We are a small electronics workshop that makes FPV craft and sells them through hobby dealers. Our dealers want a ready-built 2.5-inch FPV freestyle quadcopter that its owner can mend.

1. Volume: 300 a year.
2. It flies on three-blade 2.5-inch propellers and the 5500 KV motors our dealers stock, which mount by four M2 threads on a 9 mm circle.
3. It carries a 3S battery (12.6 V) of up to 70 g. The battery connects by an XT30 plug, good for 15 A lasting and 30 A for a few seconds.
4. Flying weight with that battery stays under 220 g. Short bursts of thrust reach at least three times that flying weight.
5. A 650 mAh battery gives at least 3 minutes of mixed freestyle.
6. It takes this radio equipment:
   - camera 12.8 mm wide, two M2 holes a side
   - video transmitter 30 x 30 x 6.5 mm, M2 holes on a 25.5 mm square
   - video antenna 61 mm long on a 3 mm stem
   - small receiver with a T aerial 56 mm across
7. The owner can set the camera anywhere from level to 30 degrees up, with nothing taken off.
8. With propellers on and battery off, it fits a case pocket 175 mm wide, 155 mm long and 90 mm high.
9. A flat fall of 0.3 m onto hard ground, battery on, breaks nothing.
10. Any part broken in a crash can be replaced singly with hex keys, a small spanner and a soldering iron.
11. A USB-C cable reaches the electronics without opening the body.
12. It is flown outdoors in dry weather, up to 35 °C.
13. We can't cut carbon fibre, and our printers don't take soft plastics. Assembly is by hand.

---

**Four discs round a camera**

The propellers sweep 63.4 mm, so the case pocket and the camera decide where the motors go. A square of 71 mm would leave 7.6 mm between the front discs, and the camera alone is 12.8 mm wide. A square of 94 mm would make the craft 157 mm long, over the 155 mm limit. I set the motors 94 mm apart across and 71 mm fore and aft. That gives 157 mm over the discs in width and 30.6 mm between left and right for a slim body. The discs are 134 mm long, and the battery plug on its lead brings that to about 139 mm.

The antenna sets the height. Standing on the top deck it would reach about 100 mm. I let it leave the tail between the decks, leaning back 13 degrees, and it ends about 83 mm above the floor.

**Thrust and current**

With a 70 g battery I expect 195 g, so each rotor carries 49 g in a hover, at about 18,000 rpm. Thrust goes with speed squared: at 37,000 rpm that is 49 x (37/18)² = 207 g, and I take 210 g at 9 A. A 5500 KV motor gives 1.74 mN m per ampere, so 9 A makes 15.7 mN m against its 17 mN m peak. Direct drive is enough, and the motor's two small ball bearings carry the propeller.

The plug is the real limit. At 30 A each motor gets 7.5 A and gives about 175 g, or 700 g in all, which is 3.6 times the flying weight. The processor measures the battery current and holds it to 30 A for 5 s and 15 A lasting. Three minutes from 80% of 650 mAh allows an average of 10.4 A; a hover takes about 4.5 A.

**Arms that bend, but not too far**

A 0.3 m fall brings 0.195 x 9.81 x 0.3 = 0.57 J, or 0.14 J an arm. Carbon is out, so I look at two other materials. Printed PETG has about a tenth of the stiffness of glass-epoxy and would need arms 7 mm thick. Glass-epoxy does it in 3.2 mm, and a circuit-board router cuts it.

A single arm 5.5 mm wide and about 41 mm long gives 13.7 N/mm. A brace 3.4 mm wide, straight across from motor to tail or nose, adds 14.1 N/mm over 34.6 mm. The body between them also flexes, so I count on 21 N/mm and about 90 N before the root of the brace breaks. Both are estimates to be tested. An arm then stores 90²/(2 x 21) = 193 N mm, or 0.19 J, enough for a fall of about 0.4 m.

Bolted-on arms would be quicker to replace, but each needs its own screws and an overlap of plates. I make bottom deck, arms and braces one plate, and accept that a broken arm means a new plate.

The feet are rigid PETG cups round the arm tips, so they shield the tips and the motors' bases but cushion nothing. Two of each motor's screws pass through wide bores in the foot and clamp the motor straight to the plate. The other two hold the foot, set lightly, so creep in the plastic can't loosen the motor.

**Between the decks**

Four aluminium standoffs hold a 2 mm top deck 24 mm above the bottom one. The battery lies on a rubber pad on top, under a 15 mm strap that loops beneath the deck.

One flight board holds the processor and all four speed controllers. Separate boards would add about 6 mm of height and another harness. The board is set as a diamond, so each edge faces one motor and the three leads climb to lands along it. The price is width: the side covers bulge to 52 mm over both. The bridges lose 4 x 7.5² x 2 x 0.0056 = 2.5 W at 30 A, and a vent under the board and the open ends of the body let air through. The transmitter sits above on the same four screws, on 5 mm spacers.

The USB socket and boot button hang under the board's tail. A 13 x 11.5 mm opening in the bottom deck passes a 12.35 x 6.5 mm plug.

**Holding and tilting the camera**

Wedges would give fixed angles and mean dismantling. Instead the camera turns between two aluminium cheeks on one M2 screw a side, and friction holds it. A hex key reaches both screws through windows in the guard plates, once a propeller blade is turned aside. A set screw in a curved slot stops the travel at 0 and 35 degrees.

Each cheek hangs on two silicone dampers in its guard plate. They soften shocks, but parts this small won't isolate the rotors' 300 to 600 Hz. The guard plates stand in slots in both decks. Their shoulders are 24.08 mm apart against the 24 mm standoffs, so the frame screws clamp them.

**Making it**

The three kinds of plate are drilled and routed. The cutter leaves 0.6 mm inside radii, so slots and shoulders have corner reliefs. At 300 a year no mould pays, so feet, covers, tail mount and aerial holder are printed. Rigid PETG can't stretch over a post, so the sleeves grip by three small crush ribs. Standoffs are turned, cheeks and pad laser-cut. The flight board is our own. Motors, propellers, radio equipment, dampers, grommets, strap and screws are bought.

**Wires and order of work**

Motor leads are taped along the arms and enter under arches in the covers. The two battery wires are tied to a bar on the tail mount and run on in slack bows, so a pull stops short of the solder.

Assembly goes upward from the bottom plate: stack screws, motors and feet, flight board with its battery lead, transmitter, standoffs and aerial holder, camera cage, covers, tail mount, top deck, then pad, strap and propellers. Four top screws open the body again.

**Against the brief**

- Volume: every process suits 300 a year.
- Motors, propellers, battery plug and radio equipment: met. The cheeks stand 12.76 mm apart, so the 12.8 mm camera presses each 0.02 mm into its dampers. The motor holes lie on the 9 mm circle and the stack's on the 25.5 mm square; the tail socket takes the 3 mm stem, and the holder the 56 mm aerial.
- Weight: met by estimate, 125 g dry and 195 g flying.
- Thrust: 3.6 times the weight by estimate; to be tested.
- Flight time: to be tested.
- Camera tilt: met, 0 to 35 degrees. The friction hold is to be tested. At full tilt the lens rim comes out to about the line across the guards' fronts, so a crash can reach it; the guards' fronts must come further forward, clear of the lens's view, before release.
- Case: met, about 157 x 139 x 83 mm.
- Fall: to be tested. The plate should survive 0.4 m. At 0.3 m the arms bend 3.7 mm, and the feet hold the aerial loops 5.4 mm off the ground, more than the 90/21 = 4.3 mm at which an arm breaks. On feet 2 mm shorter the loops would touch from about 0.25 m.
- Repair: missed by a little. Parts come off singly, but the battery lead's cable tie has to be cut and renewed to change the tail mount, a new cheek has to come with its bushes pressed in, a new motor needs fresh tape round its leads, a new receiver needs fresh tape under it, a new battery plug needs new heat-shrink tube, and a new top deck needs its pad stuck on. A broken arm means stripping the whole craft, though the motors can move to the new plate still soldered to the flight board. Will you accept side cutters as a fourth tool, a kit of tie, tapes, tube and glue with each craft, and the rebuild after a broken arm?
- USB: met, from below.
- Dry weather at 35 °C: to be tested. The board's temperature in flight is unknown, and high throttle held in still air could overheat it. That temperature has to be worked out with the transmitter's 5 W in the same body, and if it is too high the vents must grow.
- Workshop limits: met; no carbon and no soft prints.

Two more weak spots remain. With about 12 g at its tip an arm rings near 210 Hz, which the rotors cross at about 13,000 rpm, below hover. The shake this gives the gyro has to be measured before release, and if it upsets the control, the processor must filter it out. And protection from a short is missed: the current limit is in software, and the plug is the only isolator. A short could start a fire, so the plus wire must get a fuse at the plug that passes 30 A for 5 s and opens on a short. Its rating has to be worked out, and so has a place in the lead where a pull on the plug can't break it.

The model that follows has neither the fuse nor the longer guards. It must get both, and I need your answer on repairs, before the craft is released.

design.py (build123d, millimetres) builds the pieces and their assembly, and ends with product, the parts list, where each made piece names the folder of its shop programs. Its other words: bodies: what moves as one, the first standing still; joins: how the copies of a body hold; joints: a tree, each at 0 in the pose drawn; holds_by: the pair that keeps a setting, or hand, or load; flexible: thin and springy; stops: copies that meet at the end of a range; cables: drawn only; order: each copy with the way it comes from, and how far; show: about six seconds of the product at work; in_place: wound, tied or threaded where it sits; carries: the load of its use; yearly: how many are made in a year; spec: the ratings, loads, sizes and flows of such a product; drives: what moves each axis; tools: tool points with their payload; balances: it walks, flies, swims or balances. Part 1 of 2:

FILE: design.py
"""2.5-inch FPV freestyle quadcopter. The nose points to -Y, the craft's left to +X; the origin lies on the floor, midway between the motors."""

import math

from build123d import *


# Frame
MOTOR_X, MOTOR_Y = 47, 35.5  # 118 across the diagonal
DECK_Z, PLATE_T = 14, 3.2  # the receiver antenna's loops then hang 5.4 above the floor, more than the arms can bend
PLATE_Z = DECK_Z - PLATE_T
STANDOFF_D, STANDOFF_L, STANDOFF_CHAMFER, STANDOFF_THREAD, STANDOFF_PILOT = 3.5, 24, 0.2, 6, 7.2
TOP_Z, TOP_T = DECK_Z + STANDOFF_L, 2
FRONT_POST, REAR_POST = (10.3, -28.8), (8.8, 42)
POSTS = [(side * x, y) for x, y in (FRONT_POST, REAR_POST) for side in (-1, 1)]
M2, M2_PITCH, M2_CLEAR = 2, 0.4, 2.2
ARM_ANGLE, ARM_W, ARM_L = 49.5, 5.5, 47  # each arm runs from its motor toward the middle
BRACE_W = 3.4
TIP_SIDES, TIP_APOTHEM, TIP_CORNER = 7, 9, 5.5  # the pad under each motor
ROOT_FILLET, TIP_FILLET = 3, 1.2
CUTTER_R = 0.6  # least inside radius of the routed plates
MOTOR_PCD, MOTOR_CENTRE = 9, 4.2  # standard motor face: 4 x M2 on a 9 mm circle
STACK_PITCH = 25.5  # standard whoop pattern, set as a diamond
STACK_R = STACK_PITCH / math.sqrt(2)
STACK = [(STACK_R, 0), (0, STACK_R), (-STACK_R, 0), (0, -STACK_R)]
VENT_SIDE, TAIL_VENT, TAIL_VENT_Y = 13, (13, 11.5), 27.4  # the tail vent passes a USB-C plug, 12.35 x 6.5, and opens on the boot button
COAX_SLOT, COAX_SLOT_AT = (5, 2.6), (5.5, -21.5)

# Camera plates, and the slots that both decks have for them
GUARD_X, GUARD_T, GUARD_PLAY = 9.4, 2, 0.05
GUARD_NIP = 0.04  # each shoulder stands so far beyond the standoffs, so that the frame screws clamp the cage
TAB_Y, TAB_L, HORN_Y, GUARD_REAR = -37.3, 5, -44.9, -32.3
NOSE_Y = -46.3
PIVOT, ACCESS_D = (-42.8, 26), 5.3  # y, z of the camera's axis
DAMPERS = [(-45.3, 33.7), (-50.2, 18.5)]
DAMPER_NECK, DAMPER_D, DAMPER_IN, DAMPER_OUT = 4.2, 6, 0.5, 1.3

# Half outlines from the nose back: x, y, corner radius
NOSE = [(0, -39.2, 7), (7.1, NOSE_Y, 0.5), (GUARD_X - GUARD_T / 2 - GUARD_PLAY, NOSE_Y, 0.3), (GUARD_X - GUARD_T / 2 - GUARD_PLAY, HORN_Y + CUTTER_R, CUTTER_R),
        (GUARD_X + GUARD_T / 2 + GUARD_PLAY, HORN_Y + CUTTER_R, CUTTER_R), (GUARD_X + GUARD_T / 2 + GUARD_PLAY, NOSE_Y, 0.4)]
BOTTOM_HALF = [*NOSE, (13.3, NOSE_Y, 1.2), (13.3, -26, 10), (11.8, -19, 10), (12.4, -10, 5), (19, -3.5, 0), (19, 3.5, 0), (12.4, 10, 5), (12.4, 45.5, 3.4), (5.5, 45.5, 3), (0, 41.5, 6)]
TOP_HALF = [*NOSE, (12.8, NOSE_Y, 1.2), (12.8, -26.5, 5), (9.6, -21, 6), (9.6, 24, 20), (12.5, 45.5, 3), (6, 45.5, 3), (0, 41, 6)]
EAR_AT, EAR_R = (10, 10.8), 2.9  # spare holes beside the strap
FRONT_CHEVRONS, FRONT_CHEVRON_PITCH, FRONT_CHEVRON_W = -35.3, 4.8, 4
REAR_CHEVRONS, REAR_CHEVRON_PITCH, REAR_CHEVRON_W = 32, 5.4, 4.7
CHEVRON_SWEEP, CHEVRON_SLOT = 1.7, 1.8

# Battery pad
PAD_Y, PAD_T, PAD_SLOT = -0.7, 2.5, (18, 4.8)
PAD_QUARTER = [(8.1, 10.5), (9.7, 15.5), (9.7, 20.3), (6.5, 20.3), (3.2, 14.5)]
TREAD_LINES, TREAD_PITCH, TREAD_W, TREAD_DEPTH = 19, 2.2, 0.3, 0.3

# Feet
FOOT_H, FOOT_WALL, FOOT_PLAY = 16.4, 1.4, 0.3
FOOT_TAPER_H, FOOT_TAPER = 5, 2.8
FOOT_NOTCHES, NOTCH_H, NOTCH_W = 5, 2.8, (6.6, 3.6)
FOOT_FLOOR, FOOT_BORE, FOOT_HOLLOW = 2.8, 4, 11.6

# Side covers and tail mount
SLEEVE_D, SLEEVE_H, SKIN = 6, STANDOFF_L, 1.2
RIBS, RIB_W, RIB_PLAY, RIB_CRUSH, LEAD_IN = 3, 0.9, 0.3, 0.04, 0.3  # a bore grips by crush ribs: count, width, room between them, their bite, and its chamfer
COVER_X, COVER_TUCK_X, COVER_END_Y = 13.2, 10.3, 29
BELLY = [(0, 27.4, -13.5), (6, 26.4, -16), (12, 25.5, -17.5), (18, 24.7, -17.5), (24, 20.6, -13)]  # height, x of the crest's corner, y where the belly starts
CREST_Y, CREST_R, BELLY_END_Y = 1.2, 4, 24
COVER_SIDE = [(-29, 0), (-25.8, 0), (-25.8, 3), (-22.3, 3), (-21, 0), (-13, 0), (-10, 2.8), (-3.6, 2.8), (-1.6, 0), (3, 0), (4.6, 2.8), (12, 2.8), (14, 0), (COVER_END_Y, 0),
              (COVER_END_Y, 18.5), (23, 18.5), (17, 23.3), (-11.5, 23.3), (-11.5, SLEEVE_H), (-20, SLEEVE_H), (-22.3, 22.6), (-22.3, 20.6), (-25.8, 20.6), (-25.8, SLEEVE_H), (-29, SLEEVE_H)]  # y, height
WING_Y, WING_H = 26.5, 18.5
FORK_H, FORK_PLAY, FORK_RIB_Y, FORK_RIB_D = 6, 0.3, 27.8, 1.2  # a fork inside each wing pinches the tail of a cover between two ribs
BAR_Y, BAR_W, BAR_T, TIE_X = 34.2, 5.4, 2, -6  # a bar joins the wings, and the battery lead is tied down on its waist
MAST_LEAN, MAST_FOOT = 13, (49.6, 27.5)  # y, z where the video antenna leaves the tail
TAIL_HALF = [(0, -7, 0), (11.6, -7, 0), (11.4, 11.5, 3), (0, 11.5, 0)]
TAIL_ROUND, TAIL_STEP, TAIL_STEP_H = 1.2, (20, 13), 1.4  # rounded edges, and the raised plate under the socket
TAIL_T, SOCKET_D, SOCKET_H, STEM_DEPTH, COAX_HOLE = 6.5, 7, 7, 5, 2.4  # the hole under the stem is square, and passes the lead's standard U.FL plug, 2 x 2

# Antennas
STEM_D, STEM_TOP, NECK_D, NECK_L, HEAD_D, HEAD_TOP_D, HEAD_L, HEAD_BAND = 3, 36.2, 5.2, 3, 13.8, 12.2, 16.5, 4.5
DIPOLE_Y, DIPOLE_HALF, DIPOLE_D = -43, 28, 1.4
DIPOLE_TIP, DIPOLE_HUB, DIPOLE_RIM, DIPOLE_STEM = (8.5, 2.7), (16, 4.4), (1.6, 5.2), (7, 3)
LOOP_X, LOOP_D, LOOP_T, HOLDER_T = 14.2, 5.4, 3.2, 2
DIPOLE_Z = PLATE_Z - LOOP_D / 2
LOOP_SLIT = 1  # a rigid loop can't stretch over the dipole's tip, so the soft wire snaps in from below
HOLDER_WASHER, HOLDER_W = (6, 0.5), 6.4  # the screws' washers keep the print under 16 MPa
RECEIVER, RECEIVER_Y = (11, 11, 2.8), -32.5

# Motors: heights from the mounting face
BASE_T, BASE_LOBE, TUBE_D, TUBE_H = 2.4, 3.8, 5.2, 8.6
STATOR_D, STATOR_Z, STATOR_H, TEETH, POLES, AIR_GAP = 13, 4.6, 3.5, 9, 12, 0.15
TOOTH_W, YOKE_D, SHOE_T, COIL_R, COIL_OVER = 1.2, 6.6, 0.6, (3.45, 5.65), 1
BELL_D, BELL_BORE, BELL_Z, BELL_H, PROP_SEAT = 17.4, 15.9, 4.2, 5.2, 11.5
SHAFT_D, SHAFT_TOP, GROOVE_D = 1.5, 15.5, 1.1
BEARING_D, BEARING_W, BEARING_RACE, BEARING_Z = 4, 2, 2.4, (0.9, 6.6)  # 681X ZZ, 1.5 x 4 x 2
WASHER_T, CLIP_T = 0.2, 0.3
PROP_SCREWS = [(0, 2.5), (0, -2.5)]  # standard T-mount: 1.5 bore, 2 x M2, 5 apart

# Propellers: radius; y and z of the leading edge; y and z of the trailing edge; thickness
HUB_D, HUB_H, BLADES = 9.3, 5, 3
HUB_POCKETS, POCKET_D, POCKET_H = [(2.7, 0), (-2.7, 0)], 2, 4  # cored from below
BLADE = [(3.2, 2.6, 4.3, -2.6, 0.8, 1.4), (6, 3.7, 4.9, -4.2, 0.5, 1.1), (9, 4.4, 5.2, -4.8, 0.4, 1), (12, 4.8, 5.2, -4.6, 0.4, 0.9), (16, 5, 4.8, -3.6, 0.7, 0.8), (20, 4.9, 4.2, -2.6, 1.1, 0.7),
         (24, 4.5, 3.6, -1.8, 1.4, 0.6), (27, 4, 3.2, -1.4, 1.5, 0.5), (29.3, 3.1, 2.7, -1.2, 1.5, 0.4), (30.8, 1.8, 2.3, -1.1, 1.5, 0.3), (31.7, 0.3, 1.9, -1.1, 1.5, 0.25)]
BLADE_EDGE, BLADE_CAMBER = 0.2, 0.04
ROTORS = {"front right": (-1, -1, 18), "front left": (1, -1, -73), "rear left": (1, 1, -57), "rear right": (-1, 1, -146)}  # side, end, angle of the first blade
TAPE_FROM, TAPE = 12, [(0, 7.4, 6.9), (7, 6.9, 6.1), (15, 6.9, 6.1), (24.5, 7.4, 6.7)]  # along the arm, width, height
CUFF_L, CUFF_T = 1.6, 0.4  # the tape's last turn, beside the cover
TAPE_UNDER, LEAD_D, LEAD_PITCH = 0.7, 1.3, 1.4
# The front (-1) and rear (1) leads climb between cover and board to their lands. Points and directions: along the board's edge, out from its middle, up from the deck
LEAD_WAYS = {-1: [[((-10.9, 18.1, 1.6), (4, -7, 5)), ((-9.1, 16.5, 3.9), (7, -2, 7)), ((-4.7, 14.9, 5.3), (10, -5, -2))],
                  [((-8.9, 18.3, 1.7), (7, -6, 3)), ((-4.2, 16.7, 4.2), (5, -1, 3)), ((1, 14.7, 5.3), (13, -7, -1))],
                  [((-6.3, 17.4, 1.4), (8, -5, 3)), ((0, 16.4, 4.1), (7, 0, 3)), ((6.7, 14.9, 5.3), (11, -4, -1))]],
             1: [[((-11.6, 19.5, 2), (4, -8, 5)), ((-9, 16.8, 4.4), (9, -5, 6)), ((-4.8, 14.8, 5.3), (9, -4, -1))],
                 [((-9.5, 18.8, 2.4), (7, -8, 6)), ((-5.4, 16.5, 4.8), (3, -1, 1)), ((-0.4, 14.7, 5.3), (17, -6, -1))],
                 [((-7.6, 18.2, 2.1), (7, -6, 4)), ((-2.1, 16.7, 4.9), (11, -2, 5)), ((4.7, 14.9, 5.3), (16, -5, -2))]]}

# Camera
TILT, TILT_MAX = 12, 35
CHEEK_T, CHEEK_LOBE, CHEEK_REAR = 1.52, 3.9, [(-38.8, 31.9), (-39.2, 23.3)]
CHEEK_X = GUARD_X - GUARD_T / 2 - DAMPER_IN  # outer face
CAMERA_HALF = CHEEK_X - CHEEK_T
CAMERA_BODY, CAMERA_BACK, HOOD, HOOD_BACK, LENS_FRONT, LENS_D = (12.2, 12.6), 6, (11.4, 19), 4.8, 9.4, 10
STOP_R, STOP_PLAY, STOP_L, CAMERA_FACE, CAMERA_THREAD = 4.2, 0.2, 4, 11.2, 3.2
BUSH_D, BUSH_L, BUSH_HOLE = 3, 5, 2.9  # each damper sits on a knurled bush in the cheek, and its screw seats on the bush
BUSH_END = CAMERA_HALF + BUSH_L

# Stack
NUT_AF, NUT_H, LOCK_NUT_H, SPACER_D, SPACER_L = 4, 1.6, 2.8, 4, 5
GROMMET_D, GROMMET_NECK, GROMMET_UNDER, GROMMET_OVER = 4.4, 3, 1.4, 2.8
BOARD_SIDE, BOARD_CORNER, BOARD_T = 31, 2.75, 1.6
BOARD_Z = DECK_Z + NUT_H + GROMMET_UNDER
PHASE_R, PHASE_PITCH, PHASE_LAND = 13.6, 5.7, (3.2, 2.9)  # three open lands on top, at each edge of the board
BATTERY_PADS, BATTERY_HOLE = [(18, 9.3), (9.3, 18)], 2.3  # plus and minus, beside the board's rear corner
FRONT_TONGUE, REAR_TONGUE, LEDGE = (4.3, 26.3), (5.6, 34.4), (20.5, -1)  # half width and reach of the tongues; outer corner of the ledges along the rear edges
RADIO_Y, USB_Y, BUTTON_Y, VIDEO_Y = -24, 25.2, 31, 31.3  # the sockets for receiver and video stand on top, USB socket and boot button underneath
SH_PITCH, SH_SOCKET, SH_NOSE, SH_GRIP, SH_WIRE = 1, (4.25, 2.9), (3, 1.9), (1.3, 2.6), 0.6  # JST SH plugs and top-entry sockets: length, thickness
USB_SHELL, USB_MOUTH, USB_TONGUE = (8.94, 3.16, 5.5), (8.34, 2.56, 4.9), (6.69, 0.7, 4.45)  # standard USB Type-C receptacle, upright
VTX_SIDE, VTX_T, VTX_CAN, VTX_CAN_H, VTX_SOCKET_Y = 30, 1.2, 21, 2.4, 3.5
VTX_COAX, VTX_COAX_AT = (4, 2.6, 2.4), (4, -4)  # the snap-on plugs of antenna and camera, and their places along two edges
SPACER_Z = BOARD_Z + BOARD_T + GROMMET_OVER
VTX_Z = SPACER_Z + SPACER_L

# Battery strap: x, z of the webbing, from its sewn end round the buckle, under the top plate, and back through the buckle
STRAP_W, WEBBING_T = 15, 0.9
STRAP_UNDER = TOP_Z - WEBBING_T / 2 - 0.05
STRAP = [(17.2, 40.3), (20.3, 44.1), (22.5, 47.1), (22.2, 49.2), (19.9, 49.4), (18, 47), (15.4, 43.2), (12.9, 39.4), (10.3, STRAP_UNDER + 0.1), (7, STRAP_UNDER), (0, STRAP_UNDER), (-6.5, STRAP_UNDER), (-10.5, STRAP_UNDER + 0.05),
         (-16.6, 40.7), (-22.6, 45.3), (-26.4, 49.9), (-27.4, 53.5), (-25.7, 57), (-21.5, 59.5), (-15.6, 60.7), (-9.6, 58.4), (-1.8, 56), (9.2, 53.1), (17.8, 52.3), (21.8, 53.1), (23.3, 56.1), (21, 58.9),
         (12.2, 59.9), (2.3, 60), (-7, 62.6), (-13.2, 64.7)]
PILE = [(0.095, 1.2), (0.3, 1.2), (0.38, 1.7), (0.58, 1.7), (0.66, 2.4), (0.73, 1.3), (1, 1.3)]  # share of the strap's length, thickness of the hook-and-loop tape
BUCKLE_BARS, BUCKLE_WIRE = ((20.75, 48), (20.3, 56)), 1.6
SEAM, SEAM_AT, STITCH_W, STITCH_DEPTH = (11, 7), 6, 0.4, 0.25  # the crossed box that sews the end down, and the point of the webbing at its middle

# Battery plug: XT30, with the capacitor behind it
PLUG_AT, PLUG_WAY = (-28.7, 59.6, 44.7), (-15, 27, 6)
XT30, XT30_PITCH, XT30_PIN, XT30_CUP, CUP_D = (10.2, 5.2, 12.4), 5, 2, 3, 2.8
CAP_D, CAP_L, CAP_AT, CAP_PITCH, CAP_LEAD = 8, 14, (0.8, -4.7, -7.5), 3.5, 0.6
POWER_D = 2.2  # 18 AWG silicone wire
TIE_W, TIE_T, TIE_HEAD = 2.5, 1, (5, 3.6, 4.7)  # standard cable tie, 2.5 x 100

BUTTON_D, BUTTON_H, BUTTON_KEY = 3.6, 1.2, 1.3  # M2 button head, as ISO 7380
LOW = (Align.CENTER, Align.CENTER, Align.MIN)
HIGH = (Align.CENTER, Align.CENTER, Align.MAX)


def outline(corners):
    """A face from corners (x, y, radius)."""
    points, bends = [Vector(c[:2]) for c in corners], []
    for before, point, after, (_, _, radius) in zip(points[-1:] + points, points, points[1:] + points[:1], corners):
        back, on = (before - point).normalized(), (after - point).normalized()
        half = math.radians(back.get_angle(on)) / 2
        bends.append([point + back * (radius / math.tan(half)), point + (back + on).normalized() * (radius / math.sin(half) - radius), point + on * (radius / math.tan(half))] if radius else [point])
    arcs = [Edge.make_three_point_arc(*bend) for bend in bends if len(bend) == 3]
    face = Face(Wire([*arcs, *[Edge.make_line(a[-1], b[0]) for a, b in zip(bends, bends[1:] + bends[:1])]]))
    return face if face.normal_at().Z > 0 else -face


def both_sides(half):
    return [*half, *[(-x, y, r) for x, y, r in reversed(half) if x]]


def sharp_corners(face):
    """The vertices at which the outline kinks."""
    ends = [(tuple(edge @ t), edge % t) for edge in face.edges() for t in (0, 1)]
    meeting = [(v, [way for point, way in ends if math.dist(point, at) < 1e-4]) for v in face.vertices() for at in [tuple(v)]]
    return [v for v, ways in meeting if len(ways) == 2 and abs(ways[0].dot(ways[1])) < 0.999]


def arm(side, end, z=0):
    """At a motor's axis, with X along its arm toward the middle."""
    return Location((side * MOTOR_X, end * MOTOR_Y, z), math.degrees(math.atan2(-end * math.sin(math.radians(ARM_ANGLE)), -side * math.cos(math.radians(ARM_ANGLE)))))


def tip(grow=0.0):
    """The rounded outline of an arm's tip, which the foot follows."""
    reach = (TIP_APOTHEM + grow) / math.cos(math.pi / TIP_SIDES)
    return outline([(reach * math.cos(a), reach * math.sin(a), TIP_CORNER + grow) for a in (2 * math.pi * k / TIP_SIDES for k in range(TIP_SIDES))])


def turned(profile):
    """A solid of revolution about Z from corners (radius, z)."""
    with BuildPart(mode=Mode.PRIVATE) as solid:
        with BuildSketch(Plane.XZ) as section:
            Polygon(*profile, align=None)
        revolve(section.sketch, Axis.Z)
    return solid.part


def ribbed_bore(d, low, high):
    """A bore along Z that grips a rod of diameter d by its crush ribs, with a lead-in at each end."""
    r, crest = d / 2 + RIB_PLAY, d / 2 - RIB_CRUSH
    with BuildPart(mode=Mode.PRIVATE) as bore:
        with BuildSketch(Plane.XY.offset(low)) as section:
            Circle(r)
            with PolarLocations(r, RIBS):
                Rectangle(r, RIB_W, mode=Mode.SUBTRACT)
            Circle(crest)
        extrude(section.sketch, amount=high - low)
        for end, way in ((low, 1), (high, -1)):
            add(turned([(0, end), (r + LEAD_IN, end), (crest - LEAD_IN, end + way * 3 * LEAD_IN), (0, end + way * 3 * LEAD_IN)][::way]))
    return bore.part


MOTOR_HOLES = [(MOTOR_PCD / 2 * math.cos(a), MOTOR_PCD / 2 * math.sin(a)) for a in (math.radians(45 + 90 * k) for k in range(4))]
TAB_SLOTS = [(side * GUARD_X, TAB_Y) for side in (-1, 1)]


def tab_slot():
    """It fits a camera plate's tab on all four sides."""
    width, length = GUARD_T + 2 * GUARD_PLAY, TAB_L + GUARD_PLAY
    with BuildSketch(mode=Mode.PRIVATE) as slot:
        Rectangle(width, length)
        with GridLocations(width, length - 2 * CUTTER_R, 2, 2):
            Circle(CUTTER_R)  # the cutter runs out sideways at the corners
    return slot.face()


def arm_outline():
    """The rear right arm with its pad and its half of the brace, blended into each other."""
    pad = tip()
    with BuildSketch(mode=Mode.PRIVATE) as plan:
        with Locations(arm(-1, 1)):
            add(pad)
            Rectangle(ARM_L, ARM_W, align=(Align.MIN, Align.CENTER))
        with Locations((0, MOTOR_Y)):
            Rectangle(MOTOR_X, BRACE_W, align=(Align.MAX, Align.CENTER))
        offset(amount=TIP_FILLET)
        offset(amount=-TIP_FILLET)
    return plan.face()


def make_bottom_plate():
    with BuildPart() as plate:
        with BuildSketch() as plan:
            add(arm_outline())
            mirror(about=Plane.YZ)
            mirror(about=Plane.XZ)
            add(outline(both_sides(BOTTOM_HALF)))
            fillet(sharp_corners(plan.face()), ROOT_FILLET)
            with Locations(*TAB_SLOTS):
                add(tab_slot(), mode=Mode.SUBTRACT)
            RectangleRounded(VENT_SIDE, VENT_SIDE, 2, rotation=45, mode=Mode.SUBTRACT)  # air for the speed controllers
            with Locations((0, TAIL_VENT_Y)):
                RectangleRounded(*TAIL_VENT, 2.5, mode=Mode.SUBTRACT)
            with Locations(*[(side * COAX_SLOT_AT[0], COAX_SLOT_AT[1]) for side in (-1, 1)]):
                SlotOverall(*COAX_SLOT, rotation=90, mode=Mode.SUBTRACT)
        extrude(amount=PLATE_T)
        with Locations(*POSTS, *STACK):
            Hole(M2_CLEAR / 2)
        with Locations(*[arm(side, end) for side, end, _ in ROTORS.values()]):
            Hole(MOTOR_CENTRE / 2)
            with Locations(*MOTOR_HOLES):
                Hole(M2_CLEAR / 2)
    return plate.part


def chevron(half_width, sweep):
    with BuildSketch(mode=Mode.PRIVATE) as slot:
        SlotArc(Edge.make_three_point_arc((-half_width, sweep), (0, 0), (half_width, sweep)), CHEVRON_SLOT)
    return slot.face()


def make_top_plate():
    ears = [(side * EAR_AT[0], end * EAR_AT[1]) for side in (-1, 1) for end in (-1, 1)]
    front_slot, rear_slot = chevron(FRONT_CHEVRON_W, -CHEVRON_SWEEP), chevron(REAR_CHEVRON_W, CHEVRON_SWEEP)
    with BuildPart() as plate:
        with BuildSketch() as plan:
            add(outline(both_sides(TOP_HALF)))
            with Locations(*ears):
                Circle(EAR_R)
            fillet(sharp_corners(plan.face()), 1.5)
            with Locations(*TAB_SLOTS):
                add(tab_slot(), mode=Mode.SUBTRACT)
            with Locations(*[(0, FRONT_CHEVRONS + k * FRONT_CHEVRON_PITCH) for k in range(4)]):
                add(front_slot, mode=Mode.SUBTRACT)
            with Locations(*[(0, REAR_CHEVRONS - k * REAR_CHEVRON_PITCH) for k in range(3)]):
                add(rear_slot, mode=Mode.SUBTRACT)
        extrude(amount=TOP_T)
        with Locations(*POSTS, *ears):
            Hole(M2_CLEAR / 2)
    return plate.part


def make_camera_plate():
    """Flat: X is the craft's y and Y its z."""
    rear, front, top = TAB_Y + TAB_L / 2, TAB_Y - TAB_L / 2, TOP_Z + TOP_T
    low, high = DECK_Z - GUARD_NIP, TOP_Z + GUARD_NIP  # the shoulders
    roots = [(rear, 1), (front, -1), (HORN_Y, 1)]
    with BuildPart() as plate:
        with BuildSketch():
            add(outline([(GUARD_REAR, high, 0), (rear, high, 0), (rear, top, 0.3), (front, top, 0.3), (front, high, 0), (HORN_Y, high, 0), (HORN_Y, top, 0.3),
                         (-48.3, top, 3), (-50.7, 36.8, 6), (-51.7, 32.1, 0.5), (-50.2, 31.4, 0.8), (-51.8, 23, 1.5), (-55.5, 21.5, 1.5), (-56.9, 15, 5), (-54.4, PLATE_Z, 3),
                         (HORN_Y, PLATE_Z, 0.3), (HORN_Y, low, 0), (front, low, 0), (front, PLATE_Z, 0.3), (rear, PLATE_Z, 0.3), (rear, low, 0), (GUARD_REAR, low, 0),
                         (GUARD_REAR, 19.7, 1), (-37.6, 21.7, 1.2), (-37, 27, 2), (GUARD_REAR, 33, 2)]))
            with Locations(*[(y + way * CUTTER_R, z) for y, way in roots for z in (low, high)]):
                Circle(CUTTER_R, mode=Mode.SUBTRACT)  # reliefs, so that the decks seat on the shoulders
        extrude(amount=GUARD_T)
        with Locations(*DAMPERS):
            Hole(DAMPER_NECK / 2)
        with Locations(PIVOT):
            Hole(ACCESS_D / 2)
    return plate.part


def pad_outline():
    half = [*[(x, -y) for x, y in reversed(PAD_QUARTER)], *PAD_QUARTER]
    with BuildSketch(mode=Mode.PRIVATE) as plan:
        add(outline(both_sides([(x, y, 0.6) for x, y in half])))
        SlotOverall(*PAD_SLOT, rotation=90, mode=Mode.SUBTRACT)
    return plan.face()


def make_battery_pad():
    with BuildPart() as pad:
        extrude(pad_outline(), amount=PAD_T)
        for angle in (45, -45):  # diamond tread
            with BuildSketch(Plane.XY.offset(PAD_T).rotated((0, 0, angle))):
                with GridLocations(TREAD_PITCH, 0, TREAD_LINES, 1):
                    Rectangle(TREAD_W, 60)
            extrude(amount=-TREAD_DEPTH, mode=Mode.SUBTRACT)
    return pad.part


def make_standoff():
    with BuildPart() as standoff:
        Cylinder(STANDOFF_D / 2, STANDOFF_L, align=LOW)
        chamfer(standoff.edges().filter_by(GeomType.CIRCLE), STANDOFF_CHAMFER)
        with Locations(Pos(0, 0, STANDOFF_L), Rot(180, 0, 0)):
            Hole(M2 / 2, STANDOFF_THREAD)
            Hole((M2 - M2_PITCH) / 2, STANDOFF_PILOT)
    return standoff.part


def make_foot():
    """X points along the arm; the brace leaves on the +Y side. Two screws hold the foot; the other two pass through it and clamp the motor straight to the plate."""
    outer = FOOT_PLAY + FOOT_WALL
    with BuildPart() as foot:
        with BuildSketch():
            add(tip(outer - FOOT_TAPER))
        with BuildSketch(Plane.XY.offset(FOOT_TAPER_H)):
            add(tip(outer))
        loft()
        with BuildSketch(Plane.XY.offset(FOOT_TAPER_H)):
            add(tip(outer))
        extrude(amount=FOOT_H - FOOT_TAPER_H)
        for z, grow in ((FOOT_H - LEAD_IN, 0), (FOOT_H, LEAD_IN)):
            with BuildSketch(Plane.XY.offset(z)):
                add(tip(FOOT_PLAY + grow))
        loft(mode=Mode.SUBTRACT)
        with BuildSketch(Plane.XY.offset(PLATE_Z)):
            add(tip(FOOT_PLAY))
            for angle, width in ((0, ARM_W), (ARM_ANGLE / 2, ARM_W), (ARM_ANGLE, BRACE_W)):  # the gate for arm, leads and brace
                with Locations(Rot(0, 0, angle)):
                    Rectangle(15, width + 1.6, align=(Align.MIN, Align.CENTER))
        extrude(amount=FOOT_H, mode=Mode.SUBTRACT)
        for k in range(FOOT_NOTCHES):
            with BuildSketch(Plane.YZ.rotated((0, 0, 180 + k * 360 / FOOT_NOTCHES))):
                Polygon((-NOTCH_W[0] / 2, 0), (NOTCH_W[0] / 2, 0), (NOTCH_W[1] / 2, NOTCH_H), (-NOTCH_W[1] / 2, NOTCH_H), align=None)
            extrude(amount=15, mode=Mode.SUBTRACT)
        Cone(FOOT_HOLLOW / 2, FOOT_HOLLOW / 2 - 1, NOTCH_H, align=LOW, mode=Mode.SUBTRACT)
        with Locations(*MOTOR_HOLES[::2]):
            Cylinder(FOOT_BORE / 2, PLATE_Z - FOOT_FLOOR, align=LOW, mode=Mode.SUBTRACT)
            Hole(M2_CLEAR / 2 + 0.1)
        with Locations(*MOTOR_HOLES[1::2]):
            Hole(FOOT_BORE / 2)
    return foot.part


def make_foot_mirrored():
    with BuildPart() as foot:
        add(make_foot())
        mirror(about=Plane.XZ, mode=Mode.REPLACE)
    return foot.part


def belly(inset):
    """The body that a side cover wraps, less inset."""
    with BuildPart(mode=Mode.PRIVATE) as body:
        for z, crest, start in BELLY:
            with BuildSketch(Plane.XY.offset(z)):
                add(outline([(0, -35, 0), (COVER_X, -35, 0), (COVER_X, start, 12), (crest, CREST_Y, CREST_R), (COVER_TUCK_X, BELLY_END_Y, 8), (COVER_TUCK_X, 35, 0), (0, 35, 0)]))
                if inset:
                    offset(amount=-inset, kind=Kind.INTERSECTION)
        loft()
    return body.part


def make_left_cover():
    """The belly clears the corner of the diamond stack. It slides up out of the tail mount's fork and off its standoff once the top plate is off."""
    sleeve_bore = ribbed_bore(STANDOFF_D, 0, SLEEVE_H)
    with BuildPart() as cover:
        add(belly(0))
        add(belly(SKIN), mode=Mode.SUBTRACT)
        with BuildSketch(Plane.YZ.offset(5)):
            Polygon(*COVER_SIDE, align=None)
        extrude(amount=30, mode=Mode.INTERSECT)
        with Locations(FRONT_POST):
            Cylinder(SLEEVE_D / 2, SLEEVE_H, align=LOW)
            add(sleeve_bore, mode=Mode.SUBTRACT)
    return cover.part


def make_right_cover():
    with BuildPart() as cover:
        add(make_left_cover())
        mirror(about=Plane.YZ, mode=Mode.REPLACE)
    return cover.part


def mast(z0=0):
    """On top of the tail, with Z along the video antenna."""
    return Location((0, MAST_FOOT[0], MAST_FOOT[1] - z0), (-MAST_LEAN, 0, 0))


def make_tail_mount():
    posts, wing_x = POSTS[2:], REAR_POST[0] + SLEEVE_D / 2
    sleeve_bore, stem_bore = ribbed_bore(STANDOFF_D, 0, SLEEVE_H), ribbed_bore(STEM_D, -STEM_DEPTH, SOCKET_H)
    prong, root = COVER_TUCK_X - SKIN - FORK_PLAY, COVER_END_Y + 2 * FORK_PLAY
    fork = [(prong, WING_Y), (prong, root), (wing_x - SKIN / 2, root), (wing_x - SKIN / 2, root + SKIN), (prong - SKIN, root + SKIN), (prong - SKIN, WING_Y)]
    r, front, rear = FORK_RIB_D / 2, BAR_Y - BAR_W / 2, BAR_Y + BAR_W / 2
    rib = turned([(0, 0), (r / 3, 0), (r, 1), (r, FORK_H - 1), (r / 3, FORK_H), (0, FORK_H)])
    with BuildPart() as mount:
        with BuildSketch(Plane(mast(DECK_Z))):
            add(outline(both_sides(TAIL_HALF)))
        extrude(amount=-TAIL_T)
        fillet([edge for face in mount.faces().filter_by(Plane(mast())) for edge in face.edges().sort_by(Axis.Y)[1:]], TAIL_ROUND)
        with BuildSketch(Plane(mast(DECK_Z))):
            RectangleRounded(*TAIL_STEP, 1.5)
        extrude(amount=TAIL_STEP_H)
        for side in (-1, 1):
            with BuildSketch(Plane.YZ.offset(side * (wing_x - SKIN / 2 - 0.01))):
                Polygon((WING_Y, 0), (REAR_POST[1], 0), (REAR_POST[1], SLEEVE_H), (REAR_POST[1] - 3, SLEEVE_H), (REAR_POST[1] - 4, WING_H), (WING_Y, WING_H), align=None)
            extrude(amount=SKIN / 2, both=True)
            with BuildSketch():
                Polygon(*[(side * x, y) for x, y in fork][::side], align=None)
            extrude(amount=FORK_H)
            with Locations(*[(side * x, FORK_RIB_Y) for x in (COVER_TUCK_X - SKIN + RIB_CRUSH - r, COVER_TUCK_X - RIB_CRUSH + r)]):
                add(rib)
        with BuildSketch(Plane.XY.offset(WING_H)):
            add(outline(both_sides([(0, front, 0), (wing_x - SKIN / 2, front, 0), (wing_x - SKIN / 2, REAR_POST[1], 0), (REAR_POST[0], REAR_POST[1], 0), (REAR_POST[0], rear, 0), (0, rear, 0)])))
            with Locations(*[(TIE_X, BAR_Y + way * (POWER_D + TIE_T / 2)) for way in (-1, 1)]):
                Rectangle(TIE_W + 2 * FORK_PLAY, TIE_T, mode=Mode.SUBTRACT)  # the waist for the tie
        extrude(amount=-BAR_T)
        with Locations(*posts):
            Cylinder(SLEEVE_D / 2, SLEEVE_H, align=LOW)
            add(sleeve_bore, mode=Mode.SUBTRACT)
        with Locations(mast(DECK_Z)):
            Cylinder(SOCKET_D / 2, SOCKET_H, align=LOW)
            add(stem_bore, mode=Mode.SUBTRACT)
            Box(COAX_HOLE, COAX_HOLE, TAIL_T, align=HIGH, mode=Mode.SUBTRACT)
    return mount.part


def make_antenna_holder():
    """Hangs under the bottom plate, which lies at z = 0."""
    drop, mouth = DIPOLE_Z - PLATE_Z, DIPOLE_D / 2 + LEAD_IN
    with BuildPart() as holder:
        for side in (-1, 1):
            with BuildSketch(Plane.YZ.offset(side * LOOP_X)):
                with Locations((DIPOLE_Y, drop)):
                    Circle(LOOP_D / 2)
            extrude(amount=LOOP_T / 2, both=True)
        fillet(holder.edges().filter_by(GeomType.CIRCLE), 0.8)
        with BuildSketch():
            with Locations((0, FRONT_POST[1])):
                SlotCenterToCenter(2 * FRONT_POST[0], HOLDER_W)
            for side in (-1, 1):
                Polygon(*[(side * x, y) for x, y in ((FRONT_POST[0] - 2.5, FRONT_POST[1]), (LOOP_X - LOOP_T / 2 - 0.1, DIPOLE_Y - 0.5), (LOOP_X + LOOP_T / 2 + 0.1, DIPOLE_Y - 0.5),
                                                     (FRONT_POST[0] + 2.5, FRONT_POST[1]))][::side], align=None)
        extrude(amount=-HOLDER_T)
        with BuildSketch(Plane.YZ):
            with Locations((DIPOLE_Y, drop)):
                Circle(DIPOLE_D / 2)
                Polygon((LOOP_SLIT / 2, 0), (-LOOP_SLIT / 2, 0), (-LOOP_SLIT / 2, -mouth), (-mouth, -LOOP_D / 2), (mouth, -LOOP_D / 2), (LOOP_SLIT / 2, -mouth), align=None)
        extrude(amount=2 * LOOP_X, both=True, mode=Mode.SUBTRACT)
        with Locations(*POSTS[:2]):
            Hole(M2_CLEAR / 2 + 0.1)
    return holder.part


def make_camera_cheek():
    """Flat: X is the craft's y and Y its z. The ends of the curved slot are the camera's stops."""
    short = math.degrees(STOP_PLAY / STOP_R)
    with BuildPart() as cheek:
        with BuildSketch() as plan:
            with Locations(*DAMPERS, *CHEEK_REAR):
                Circle(CHEEK_LOBE)
            Polygon(DAMPERS[0], DAMPERS[1], CHEEK_REAR[1], CHEEK_REAR[0], align=None)
            for a, b in ((DAMPERS[0], CHEEK_REAR[0]), CHEEK_REAR, (CHEEK_REAR[1], DAMPERS[1])):
                SlotCenterPoint((Vector(a) + Vector(b)) / 2, a, 2 * CHEEK_LOBE)
            fillet(sharp_corners(plan.face()), 3)
            with Locations(PIVOT):
                SlotArc(Edge.make_circle(STOP_R, start_angle=short - TILT_MAX, end_angle=-short), M2 + 2 * STOP_PLAY, mode=Mode.SUBTRACT)
        extrude(amount=CHEEK_T)
        with Locations(*DAMPERS):
            Hole(BUSH_HOLE / 2)
        with Locations(PIVOT):
            Hole(M2_CLEAR / 2)
    return cheek.part


def diagonal(y, x=0):
    """The craft's y and x as a point of the board, which is set as a diamond."""
    return (y + x) / math.sqrt(2), (y - x) / math.sqrt(2)


def board_outline():
    half, (ledge, start) = BOARD_SIDE / 2, LEDGE
    left = [(*diagonal(-FRONT_TONGUE[1], FRONT_TONGUE[0]), 1), (FRONT_TONGUE[0] * math.sqrt(2) - half, -half, 1), (half, -half, BOARD_CORNER), (half, start, 1), (ledge, start, 1.5),
            (ledge, ledge - REAR_TONGUE[0] * math.sqrt(2), 1), (*diagonal(REAR_TONGUE[1], REAR_TONGUE[0]), 1)]
    return outline([*left, *[(y, x, r) for x, y, r in reversed(left)]])


def make_flight_board():
    with BuildPart() as board:
        extrude(board_outline(), amount=BOARD_T)
        with GridLocations(STACK_PITCH, STACK_PITCH, 2, 2):
            Hole(GROMMET_NECK / 2)
        with Locations(*BATTERY_PADS):
            Hole(BATTERY_HOLE / 2)
    return board.part


# Bought: the propellers


def camber_line(row, share):
    """A point between the leading edge (share 0) and the trailing edge (1) of a blade's section."""
    r, y0, z0, y1, z1, _ = row
    return Vector(r, y0 + (y1 - y0) * share, z0 + (z1 - z0) * share + 4 * BLADE_CAMBER * (y0 - y1) * share * (1 - share))


def blade_section(row):
    shares, fullness = (0, 0.12, 0.35, 0.7, 1), (0, 0.65, 1, 0.7, 0)
    upper, lower = ([camber_line(row, s) + Vector(0, 0, way * (BLADE_EDGE + (row[5] - BLADE_EDGE) * f) / 2) for s, f in zip(shares, fullness)] for way in (1, -1))
    return Wire([Edge.make_spline(upper, parameters=list(shares)), Edge.make_line(upper[-1], lower[-1]), Edge.make_spline(lower, parameters=list(shares)), Edge.make_line(lower[0], upper[0])])


def make_propeller_ccw():
    with BuildPart() as propeller:
        add(turned([(0, 0), (HUB_D / 2, 0), (HUB_D / 2 - 0.05, HUB_H), (0, HUB_H)]))
        with PolarLocations(0, BLADES):
            add(Solid.make_loft([blade_section(row) for row in BLADE]))
        Hole(SHAFT_D / 2)
        Cone(SHAFT_D / 2 + LEAD_IN, SHAFT_D / 2, LEAD_IN, align=LOW, mode=Mode.SUBTRACT)
        with Locations(*PROP_SCREWS):
            Hole(M2_CLEAR / 2)
        with Locations(*HUB_POCKETS):
            Cylinder(POCKET_D / 2, POCKET_H, align=LOW, mode=Mode.SUBTRACT)
    return propeller.part


def make_propeller_cw():
    with BuildPart() as propeller:
        add(make_propeller_ccw())
        mirror(about=Plane.XZ, mode=Mode.REPLACE)
    return propeller.part


# Bought: the motor, part by part


def make_motor_base():
    with BuildPart() as base:
        with BuildSketch():
            for angle in (45, -45):
                SlotCenterToCenter(MOTOR_PCD, BASE_LOBE, rotation=angle)
            Circle(YOKE_D / 2 + 0.5)
        extrude(amount=BASE_T)
        Cylinder(YOKE_D / 2 - 0.2, STATOR_Z, align=LOW)
        Cylinder(TUBE_D / 2, TUBE_H, align=LOW)
        Hole(BEARING_D / 2 - 0.35)
        Cylinder(BEARING_D / 2, BEARING_Z[0] + BEARING_W, align=LOW, mode=Mode.SUBTRACT)
        with Locations((0, 0, TUBE_H)):
            Hole(BEARING_D / 2, BEARING_W)
        chamfer([e for e in base.edges().filter_by(GeomType.CIRCLE) if abs(e.radius - BEARING_D / 2) < 0.01 and not 0.01 < e.center().Z < TUBE_H - 0.01], LEAD_IN / 2)
        with Locations(*MOTOR_HOLES):
            Hole(M2 / 2)
    return base.part


def make_stator_core():
    with BuildPart() as core:
        with BuildSketch(Plane.XY.offset(STATOR_Z)):
            Circle(STATOR_D / 2)
            Circle(STATOR_D / 2 - SHOE_T, mode=Mode.SUBTRACT)
            with PolarLocations(STATOR_D / 2, TEETH, 180 / TEETH):
                Rectangle(2, 1, mode=Mode.SUBTRACT)  # slot openings
            with PolarLocations(0, TEETH):
                Rectangle(STATOR_D / 2 - SHOE_T / 2, TOOTH_W, align=(Align.MIN, Align.CENTER))
            Circle(YOKE_D / 2)
            Circle(TUBE_D / 2, mode=Mode.SUBTRACT)
        extrude(amount=STATOR_H)
    return core.part


def make_coil():
    with BuildPart() as coil:
        for r, width in zip(COIL_R, (2.3, 3.2)):
            with BuildSketch(Plane.YZ.offset(r)):
                with Locations((0, STATOR_Z + STATOR_H / 2)):
                    RectangleRounded(width, STATOR_H + 2 * COIL_OVER, 1)
        loft()
        with Locations((0, 0, STATOR_Z)):
            Box(STATOR_D, TOOTH_W, STATOR_H, align=LOW, mode=Mode.SUBTRACT)
    return coil.part


def make_windings():
    coil = make_coil()
    with BuildPart() as windings:
        with PolarLocations(0, TEETH):
            add(coil)
        with Locations((0, 0, STATOR_Z - COIL_OVER + 0.15)):
            Torus(sum(COIL_R) / 2, 0.4)  # crossovers from coil to coil
    return windings.part


def make_ring(outside, bore, height):
    with BuildPart() as ring:
        Cylinder(outside / 2, height, align=LOW)
        Hole(bore / 2)
    return ring.part


def make_magnet():
    with BuildPart() as magnet:
        with BuildSketch(Plane.XZ):
            with Locations((STATOR_D / 2 + AIR_GAP, STATOR_Z - 0.2)):
                Rectangle((BELL_BORE - STATOR_D) / 2 - AIR_GAP, STATOR_H + 0.4, align=(Align.MIN, Align.MIN))
        revolve(axis=Axis.Z, revolution_arc=0.85 * 360 / POLES)
    return magnet.part


def make_bell_cap():
    rim, seat_r, window_r = BELL_Z + BELL_H, 4.2, 7.7
    with BuildPart() as cap:
        add(turned([(SHAFT_D / 2, TUBE_H), (BEARING_RACE / 2, TUBE_H), (BEARING_RACE / 2, rim), (3.9, rim), (3.9, 10.3), (7.3, 9.3), (7.3, TUBE_H), (BELL_BORE / 2, TUBE_H), (BELL_BORE / 2, rim),
                    (BELL_D / 2, rim), (BELL_D / 2, rim + 0.4), (BELL_D / 2 - 0.3, rim + 0.6), (window_r, rim + 0.7), (seat_r, PROP_SEAT - 0.3), (seat_r, PROP_SEAT), (SHAFT_D / 2, PROP_SEAT)]))
        with BuildSketch(Plane.XY.offset(TUBE_H)):
            with PolarLocations(8.4, 3, 60):
                Circle(4.1)  # three arched windows
            Circle(window_r - 0.1, mode=Mode.INTERSECT)
            with PolarLocations(5.9, 3):
                SlotOverall(2.8, 1.4)  # and a slit in each spoke
        extrude(amount=PROP_SEAT, mode=Mode.SUBTRACT)
        with Locations(*PROP_SCREWS):
            Hole(M2 / 2)
    return cap.part


def make_shaft():
    groove = BEARING_Z[0] - WASHER_T - CLIP_T
    with BuildPart() as shaft:
        add(turned([(0, 0.1), (SHAFT_D / 2, 0.1), (SHAFT_D / 2, groove), (GROOVE_D / 2, groove), (GROOVE_D / 2, groove + CLIP_T), (SHAFT_D / 2, groove + CLIP_T),
                    (SHAFT_D / 2, SHAFT_TOP - 0.3), (SHAFT_D / 2 - 0.3, SHAFT_TOP), (0, SHAFT_TOP)]))
    return shaft.part


def make_clip():
    with BuildPart() as clip:
        add(make_ring(3, GROOVE_D, CLIP_T))
        Box(2, 0.9, 1, align=(Align.MIN, Align.CENTER, Align.CENTER), mode=Mode.SUBTRACT)
    return clip.part


# Bought: video set, receiver, plug, strap and small parts


def make_camera():
    """The lens looks along Z; X is the axis of tilt."""
    with BuildPart() as camera:
        with BuildSketch(Plane.XY.offset(HOOD_BACK)) as hood:
            add(outline(both_sides([(0, -HOOD[1] / 2, 0), (HOOD[0] / 2, -HOOD[1] / 2, 1), (CAMERA_BODY[0] / 2 + 0.15, 0, 60), (HOOD[0] / 2, HOOD[1] / 2, 1), (0, HOOD[1] / 2, 0)])))
        extrude(amount=LENS_FRONT - HOOD_BACK)
        with BuildSketch(Plane.XZ):
            with BuildLine():
                Polyline((12, 6.6), (12, 0), (0, 0), (0, LENS_FRONT), (LENS_D / 2 + 1.1, LENS_FRONT))
                Spline((LENS_D / 2 + 1.1, LENS_FRONT), (7.2, 8.2), (8.8, 7.2), (12, 6.6))
            make_face()
        revolve(axis=Axis.Z, mode=Mode.INTERSECT)
        with BuildSketch(Plane.XY.offset(-CAMERA_BACK)):
            RectangleRounded(*CAMERA_BODY, 1.5)
        extrude(amount=CAMERA_BACK + HOOD_BACK)
        add(turned([(0, LENS_FRONT), (LENS_D / 2 + 0.2, LENS_FRONT), (LENS_D / 2 + 0.2, LENS_FRONT - 0.5), (LENS_D / 2 - 0.2, LENS_FRONT - 0.5), (LENS_D / 2 - 0.2, LENS_FRONT - 0.1),
                    (4, LENS_FRONT - 0.3), (4, LENS_FRONT - 2.2), (0, LENS_FRONT - 2.2)]), mode=Mode.SUBTRACT)
        with BuildSketch(Plane.XY.offset(6)):
            for side in (-1, 1):
                Polygon(*[(side * x, y) for x, y in ((3.4, 8.7), (5.1, 6.4), (5.1, 8.7))][::side], align=None)  # corner recesses
            with Locations((0, HOOD[1] / 2)):
                Rectangle(5.6, 2.4)
        extrude(amount=LENS_FRONT, mode=Mode.SUBTRACT)
        with Locations((0, -HOOD[1] / 2 + 1, 7)):
            Box(2.2, 1.8, 1.4)  # catch of the hood
        with Locations(*[Location((side * CAMERA_HALF, 0, 0), (0, side * 90, 0)) for side in (-1, 1)]):
            Cylinder(CAMERA_FACE / 2, 1, align=HIGH)  # friction faces
        with Locations(*[Location((side * CAMERA_HALF, 0, z), (0, side * 90, 0)) for side in (-1, 1) for z in (0, -STOP_R)]):
            Hole(M2 / 2, CAMERA_THREAD)
    return camera.part


def make_lens():
    floor = LENS_FRONT - 2.2
    with BuildPart() as lens:
        add(turned([(0, floor), (4, floor), (4, floor + 1.5), (3.5, floor + 1.5), (3.2, floor + 1.1), (2.7, floor + 1.1), (2.2, floor + 0.6), (0, floor + 0.6)]))
        with BuildSketch(Plane.XZ):
            with BuildLine():
                Polyline((1.9, floor + 0.6), (0, floor + 0.6), (0, floor + 1.3))
                TangentArc((0, floor + 1.3), (1.9, floor + 0.6), tangent=(1, 0))
            make_face()
        revolve(axis=Axis.Z)
    return lens.part


def plug_nose(ways, tight=0.0):
    """What enters a socket, from x = 0 toward -X."""
    with BuildPart(mode=Mode.PRIVATE) as nose:
        with BuildSketch(Plane.YZ) as section:
            Rectangle(ways * SH_PITCH + 0.6 + tight, SH_NOSE[1] + tight)
            chamfer(section.vertices().group_by(Axis.Y)[-1], 0.5)
        extrude(amount=-SH_NOSE[0])
    return nose.part


def make_socket(ways):
    """The mouth lies at x = 0 and faces +X; the back stands on the board."""
    nose = plug_nose(ways)
    with BuildPart() as socket:
        Box(SH_SOCKET[0], ways * SH_PITCH + 2, SH_SOCKET[1], align=(Align.MAX, Align.CENTER, Align.CENTER))
        add(nose, mode=Mode.SUBTRACT)
        with Locations((-SH_SOCKET[0], 0, -SH_SOCKET[1] / 2)):
            with GridLocations(0, SH_PITCH, 1, ways):
                Box(0.3, 0.25, 0.7, align=(Align.MIN, Align.CENTER, Align.MAX))  # solder tails
    return socket.part


def make_signal_plug(ways):
    nose = plug_nose(ways, 0.04)
    with BuildPart() as plug:
        add(nose)
        Box(SH_GRIP[0], ways * SH_PITCH + 1, SH_GRIP[1], align=(Align.MIN, Align.CENTER, Align.CENTER))
    return plug.part


def make_usb_socket():
    """Stands on z = 0 and opens toward +Z."""
    with BuildPart() as socket:
        with BuildSketch():
            SlotOverall(*USB_SHELL[:2])
        extrude(amount=USB_SHELL[2])
        with BuildSketch(Plane.XY.offset(USB_SHELL[2])):
            SlotOverall(*USB_MOUTH[:2])
        extrude(amount=-USB_MOUTH[2], mode=Mode.SUBTRACT)
        with Locations((0, 0, USB_SHELL[2] - USB_MOUTH[2])):
            Box(*USB_TONGUE, align=LOW)
    return socket.part


def make_transmitter():
    """A bare board, whose underside lies at z = 0, with a shield can on each face."""
    nose, edge = plug_nose(6), VTX_SIDE / 2
    with BuildPart() as unit:
        with BuildSketch():
            RectangleRounded(VTX_SIDE, VTX_SIDE, (VTX_SIDE - STACK_PITCH) / 2)
        extrude(amount=VTX_T)
        with GridLocations(STACK_PITCH, STACK_PITCH, 2, 2):
            Hole(M2_CLEAR / 2)
        with BuildSketch(Plane.XY.offset(-VTX_CAN_H)):
            RectangleRounded(VTX_CAN, VTX_CAN, 1)
        extrude(amount=VTX_T + 2 * VTX_CAN_H)
        with Locations(*[(x, end * (edge - VTX_COAX[1] / 2), VTX_T) for x, end in zip(VTX_COAX_AT, (1, -1))]):
            Box(*VTX_COAX, align=LOW)
        with Locations((edge, VTX_SOCKET_Y, VTX_T + SH_SOCKET[1] / 2)):
            Box(SH_SOCKET[0], 6 * SH_PITCH + 2, SH_SOCKET[1], align=(Align.MAX, Align.CENTER, Align.CENTER))
            add(nose, mode=Mode.SUBTRACT)  # 6-way socket
    return unit.part

def make_video_antenna():
    head = STEM_TOP + NECK_L
    with BuildPart() as antenna:
        with BuildSketch(Plane.XZ):
            add(outline([(0, -STEM_DEPTH, 0), (STEM_D / 2, -STEM_DEPTH, 0), (STEM_D / 2, STEM_TOP, 0), (NECK_D / 2, STEM_TOP, 0.5), (NECK_D / 2 + 0.2, head, 0.8), (HEAD_D / 2, head, 1.4), (HEAD_D / 2, head + HEAD_BAND, 0),
                         (HEAD_D / 2 - 0.2, head + HEAD_BAND, 0), (HEAD_TOP_D / 2, head + HEAD_L, 1.5), (0, head + HEAD_L, 0)]))
        revolve(axis=Axis.Z)
    return antenna.part


def make_dipole():
    (tip_l, tip_d), (hub_l, hub_d), (rim_l, rim_d) = DIPOLE_TIP, DIPOLE_HUB, DIPOLE_RIM
    with BuildPart() as dipole:
        with BuildSketch():
            add(outline(both_sides([(0, hub_d / 2, 0), (hub_l / 2 - 2 * rim_l, hub_d / 2, 2), (hub_l / 2 - rim_l, rim_d / 2, 1), (hub_l / 2, rim_d / 2, 0.6), (hub_l / 2, DIPOLE_D / 2, 0),
                                    (DIPOLE_HALF - tip_l, DIPOLE_D / 2, 0), (DIPOLE_HALF - tip_l, tip_d / 2, 0.3), (DIPOLE_HALF, tip_d / 2, 1.2), (DIPOLE_HALF, 0, 0)])))
        revolve(axis=Axis.X)
        with Locations(Rot(-90, 0, 0)):
            Cylinder(DIPOLE_STEM[1] / 2, DIPOLE_STEM[0], align=LOW)
    return dipole.part


def make_receiver():
    with BuildPart() as receiver:
        Box(*RECEIVER, align=LOW)
        fillet(receiver.edges().filter_by(Axis.Y), 0.8)
    return receiver.part


def make_plug():
    """XT30U-M: the mouth opens toward +Z."""
    with BuildPart() as plug:
        with BuildSketch():
            RectangleRounded(XT30[0], XT30[1], 1.4)
        extrude(amount=XT30[2])
        chamfer(plug.edges().group_by(Axis.Z)[-1], 0.3)
        with BuildSketch(Plane.XY.offset(XT30[2])):
            add(outline([(-4.4, -1.9, 1.8), (4.4, -1.9, 0.4), (4.4, 1.9, 0.4), (-4.4, 1.9, 1.8)]))  # keyed mouth
        extrude(amount=-6.5, mode=Mode.SUBTRACT)
        with GridLocations(XT30_PITCH, 0, 2, 1):
            Hole(XT30_PIN / 2)
    return plug.part


def make_plug_pin():
    with BuildPart() as pin:
        add(turned([(0, -XT30_CUP), (CUP_D / 2, -XT30_CUP), (CUP_D / 2, 0), (XT30_PIN / 2, 0), (XT30_PIN / 2, XT30[2] - 1.4), (0.5, XT30[2] - 0.8), (0, XT30[2] - 0.8)]))
    return pin.part


def make_capacitor():
    """The leads leave the face at z = 0."""
    r = CAP_D / 2
    with BuildPart() as capacitor:
        with BuildSketch(Plane.XZ):
            add(outline([(0, -CAP_L + 0.2, 0), (r - 1, -CAP_L + 0.2, 0), (r - 1, -CAP_L, 0), (r, -CAP_L, 0.6), (r, -2.8, 0.5), (r - 0.4, -2, 0.5), (r, -1.2, 0.5), (r, 0, 0.6), (0, 0, 0)]))
        revolve(axis=Axis.Z)
        for side in (-1, 1):  # bent over to lie along the plug's solder cups
            cup = Vector(side * XT30_PITCH / 2, -(CUP_D + CAP_LEAD) / 2, 0) - Vector(CAP_AT)
            with BuildLine() as lead:
                FilletPolyline((side * CAP_PITCH / 2, 0, -0.2), (side * CAP_PITCH / 2, 0, 0.9), cup - Vector(0, 0, XT30_CUP + 0.2), cup - Vector(0, 0, 0.6), radius=0.8)
            with BuildSketch(Plane.XY.offset(-0.2)):
                with Locations((side * CAP_PITCH / 2, 0)):
                    Circle(CAP_LEAD / 2)
            sweep(path=lead.line)
    return capacitor.part


def shrunk(grow):
    """The bundle of plug, capacitor and wires, as the tube shrinks onto it."""
    ways, r = ((-1, -1), (1, -1), (1, 1), (-1, 1)), CAP_D / 2
    on_plug = [(x * XT30[0] / 2, y * XT30[1] / 2, 1.4) for x, y in ways]
    on_can = [(CAP_AT[0] + x * r, CAP_AT[1] - r, r - 0.1) if y < 0 else (x * (XT30_PITCH / 2 + 1.5), 1.5, 1.4) for x, y in ways]
    with BuildPart(mode=Mode.PRIVATE) as bundle:
        for z, corners in ((4, on_plug), (0, on_plug), (CAP_AT[2] + 0.5, on_can), (CAP_AT[2] - CAP_L, on_can)):
            with BuildSketch(Plane.XY.offset(z)):
                add(outline([(x + i * grow, y + j * grow, radius + grow) for (x, y, radius), (i, j) in zip(corners, ways)]))
        loft(ruled=True)
    return bundle.part


def make_shrink_tube():
    with BuildPart() as tube:
        add(shrunk(0.3))
        add(shrunk(-0.03), mode=Mode.SUBTRACT)
    return tube.part


def strap_layer(rows, inner, count=160):
    """A layer on the strap's line, from inner to the outer offsets in rows (share of the length, offset)."""
    line, sides = Edge.make_spline([Vector(p) for p in STRAP]), ([], [])
    for k in range(count + 1):
        share = rows[0][0] + (1 - rows[0][0]) * k / count
        (s0, a), (s1, b) = next(pair for pair in zip(rows, rows[1:]) if share <= pair[1][0] + 1e-9)
        point, normal = line @ share, Vector(0, 0, 1).cross(line % share)
        sides[0].append(point + normal * inner)
        sides[1].append(point + normal * (a + (b - a) * (share - s0) / (s1 - s0)))
    with BuildSketch(Plane.XZ, mode=Mode.PRIVATE) as layer:
        with BuildLine():
            for side in sides:
                for k in range(0, count, 16):
                    Spline(*side[k:k + 17])
            for k in (0, count):
                Line(sides[0][k], sides[1][k])
        make_face()
    return layer.sketch


def make_strap_webbing():
    before, middle, after = (Vector(x, 0, z) for x, z in STRAP[SEAM_AT - 1:SEAM_AT + 2])
    with BuildPart(mode=Mode.PRIVATE) as stitches:
        with BuildSketch(Plane(middle, (0, 1, 0), Vector(0, 1, 0).cross(after - before))):
            Rectangle(SEAM[0] + STITCH_W, SEAM[1] + STITCH_W)
            Rectangle(SEAM[0] - STITCH_W, SEAM[1] - STITCH_W, mode=Mode.SUBTRACT)
            for way in (-1, 1):
                Rectangle(math.hypot(*SEAM), STITCH_W, rotation=way * math.degrees(math.atan2(SEAM[1], SEAM[0])))
        extrude(amount=2 * WEBBING_T, both=True)
        extrude(strap_layer([(share, STITCH_DEPTH - WEBBING_T / 2) for share in (0, 1)], -WEBBING_T), amount=STRAP_W / 2, both=True, mode=Mode.INTERSECT)
    with BuildPart() as webbing:
        extrude(strap_layer([(0, WEBBING_T / 2), (1, WEBBING_T / 2)], -WEBBING_T / 2), amount=STRAP_W / 2, both=True)
        add(stitches.part, mode=Mode.SUBTRACT)
    return webbing.part


def make_strap_tape():
    with BuildPart() as tape:
        extrude(strap_layer([(share, WEBBING_T / 2 + t) for share, t in PILE], WEBBING_T / 2), amount=STRAP_W / 2, both=True)
    return tape.part


def make_buckle():
    """A ring of wire in the XY plane, with its bars along Y."""
    with BuildPart() as buckle:
        path = outline([(x * math.dist(*BUCKLE_BARS) / 2, y * (STRAP_W / 2 + 1.6), 1.6) for x, y in ((-1, -1), (1, -1), (1, 1), (-1, 1))]).outer_wire()
        with BuildSketch(Plane(path @ 0, z_dir=path % 0)):
            Circle(BUCKLE_WIRE / 2)
        sweep(path=path)
    return buckle.part


def tape_section(width, height, grow=0.0):
    half, low, high = width / 2 + grow, -TAPE_UNDER - grow, height - TAPE_UNDER + grow
    return outline([(-half, low, 1.2 + grow), (half, low, 1.2 + grow), (half, high, 3 + grow), (-half, high, 3 + grow)])


def make_wire_wrap():
    """Cloth tape round an arm and its three leads; X along the arm, whose underside lies at z = 0."""
    with BuildPart() as wrap:
        for x, width, height in TAPE:
            with BuildSketch(Plane.YZ.offset(TAPE_FROM + x)):
                add(tape_section(width, height))
        loft()
        with BuildSketch(Plane.YZ.offset(TAPE_FROM + TAPE[-1][0])):
            add(tape_section(*TAPE[-1][1:], CUFF_T))
        extrude(amount=-CUFF_L)
        with BuildSketch(Plane.YZ):
            Rectangle(ARM_W, PLATE_T, align=(Align.CENTER, Align.MIN))
            with Locations((0, PLATE_T + 0.7)):
                SlotCenterToCenter(2 * LEAD_PITCH, 1.9)
        extrude(amount=ARM_L, mode=Mode.SUBTRACT)
    return wrap.part


def make_damper():
    """The neck runs through the camera plate from z = 0."""
    r, neck, top, seat = DAMPER_D / 2, DAMPER_NECK / 2, GUARD_T + DAMPER_OUT, BUSH_END - CHEEK_X - DAMPER_IN
    with BuildPart() as damper:
        with BuildSketch(Plane.XZ):
            add(outline([(BUSH_D / 2, -DAMPER_IN, 0), (r, -DAMPER_IN, 0.2), (r, 0, 0), (neck, 0, 0), (neck, GUARD_T, 0), (r, GUARD_T, 0.2), (r, top, 0.7),
                         (BUTTON_D / 2 + 0.05, top, 0.3), (BUTTON_D / 2 + 0.05, seat, 0), (BUSH_D / 2, seat, 0)]))
        revolve(axis=Axis.Z)
    return damper.part


def make_bush():
    with BuildPart() as bush:
        Cylinder(BUSH_D / 2, BUSH_L, align=LOW)
        chamfer(bush.edges().filter_by(GeomType.CIRCLE), 0.15)
        Hole(M2 / 2)
    return bush.part


def make_tie():
    """Closed round the two battery wires, which lie side by side along Z, and the bar under them; the tail is cut flush."""
    low, high = -POWER_D / 2 - BAR_T, POWER_D / 2
    with BuildPart() as tie:
        with Locations((0, low - 0.1, 0)):
            Box(*TIE_HEAD, align=(Align.CENTER, Align.MAX, Align.CENTER))
        fillet(tie.edges(), 0.6)
        with BuildSketch():
            for grow, mode in ((TIE_T, Mode.ADD), (0, Mode.SUBTRACT)):
                add(outline(both_sides([(POWER_D + grow, low - grow, grow), (POWER_D + grow, high + grow, high + grow)])), mode=mode)
        extrude(amount=TIE_W / 2, both=True)
    return tie.part


def make_grommet():
    r, neck = GROMMET_D / 2, GROMMET_NECK / 2
    with BuildPart() as grommet:
        add(turned([(M2 / 2, -GROMMET_UNDER), (r - 0.3, -GROMMET_UNDER), (r, -0.3), (r, 0), (neck, 0), (neck, BOARD_T), (r, BOARD_T), (r, BOARD_T + GROMMET_OVER), (M2 / 2, BOARD_T + GROMMET_OVER)]))
    return grommet.part
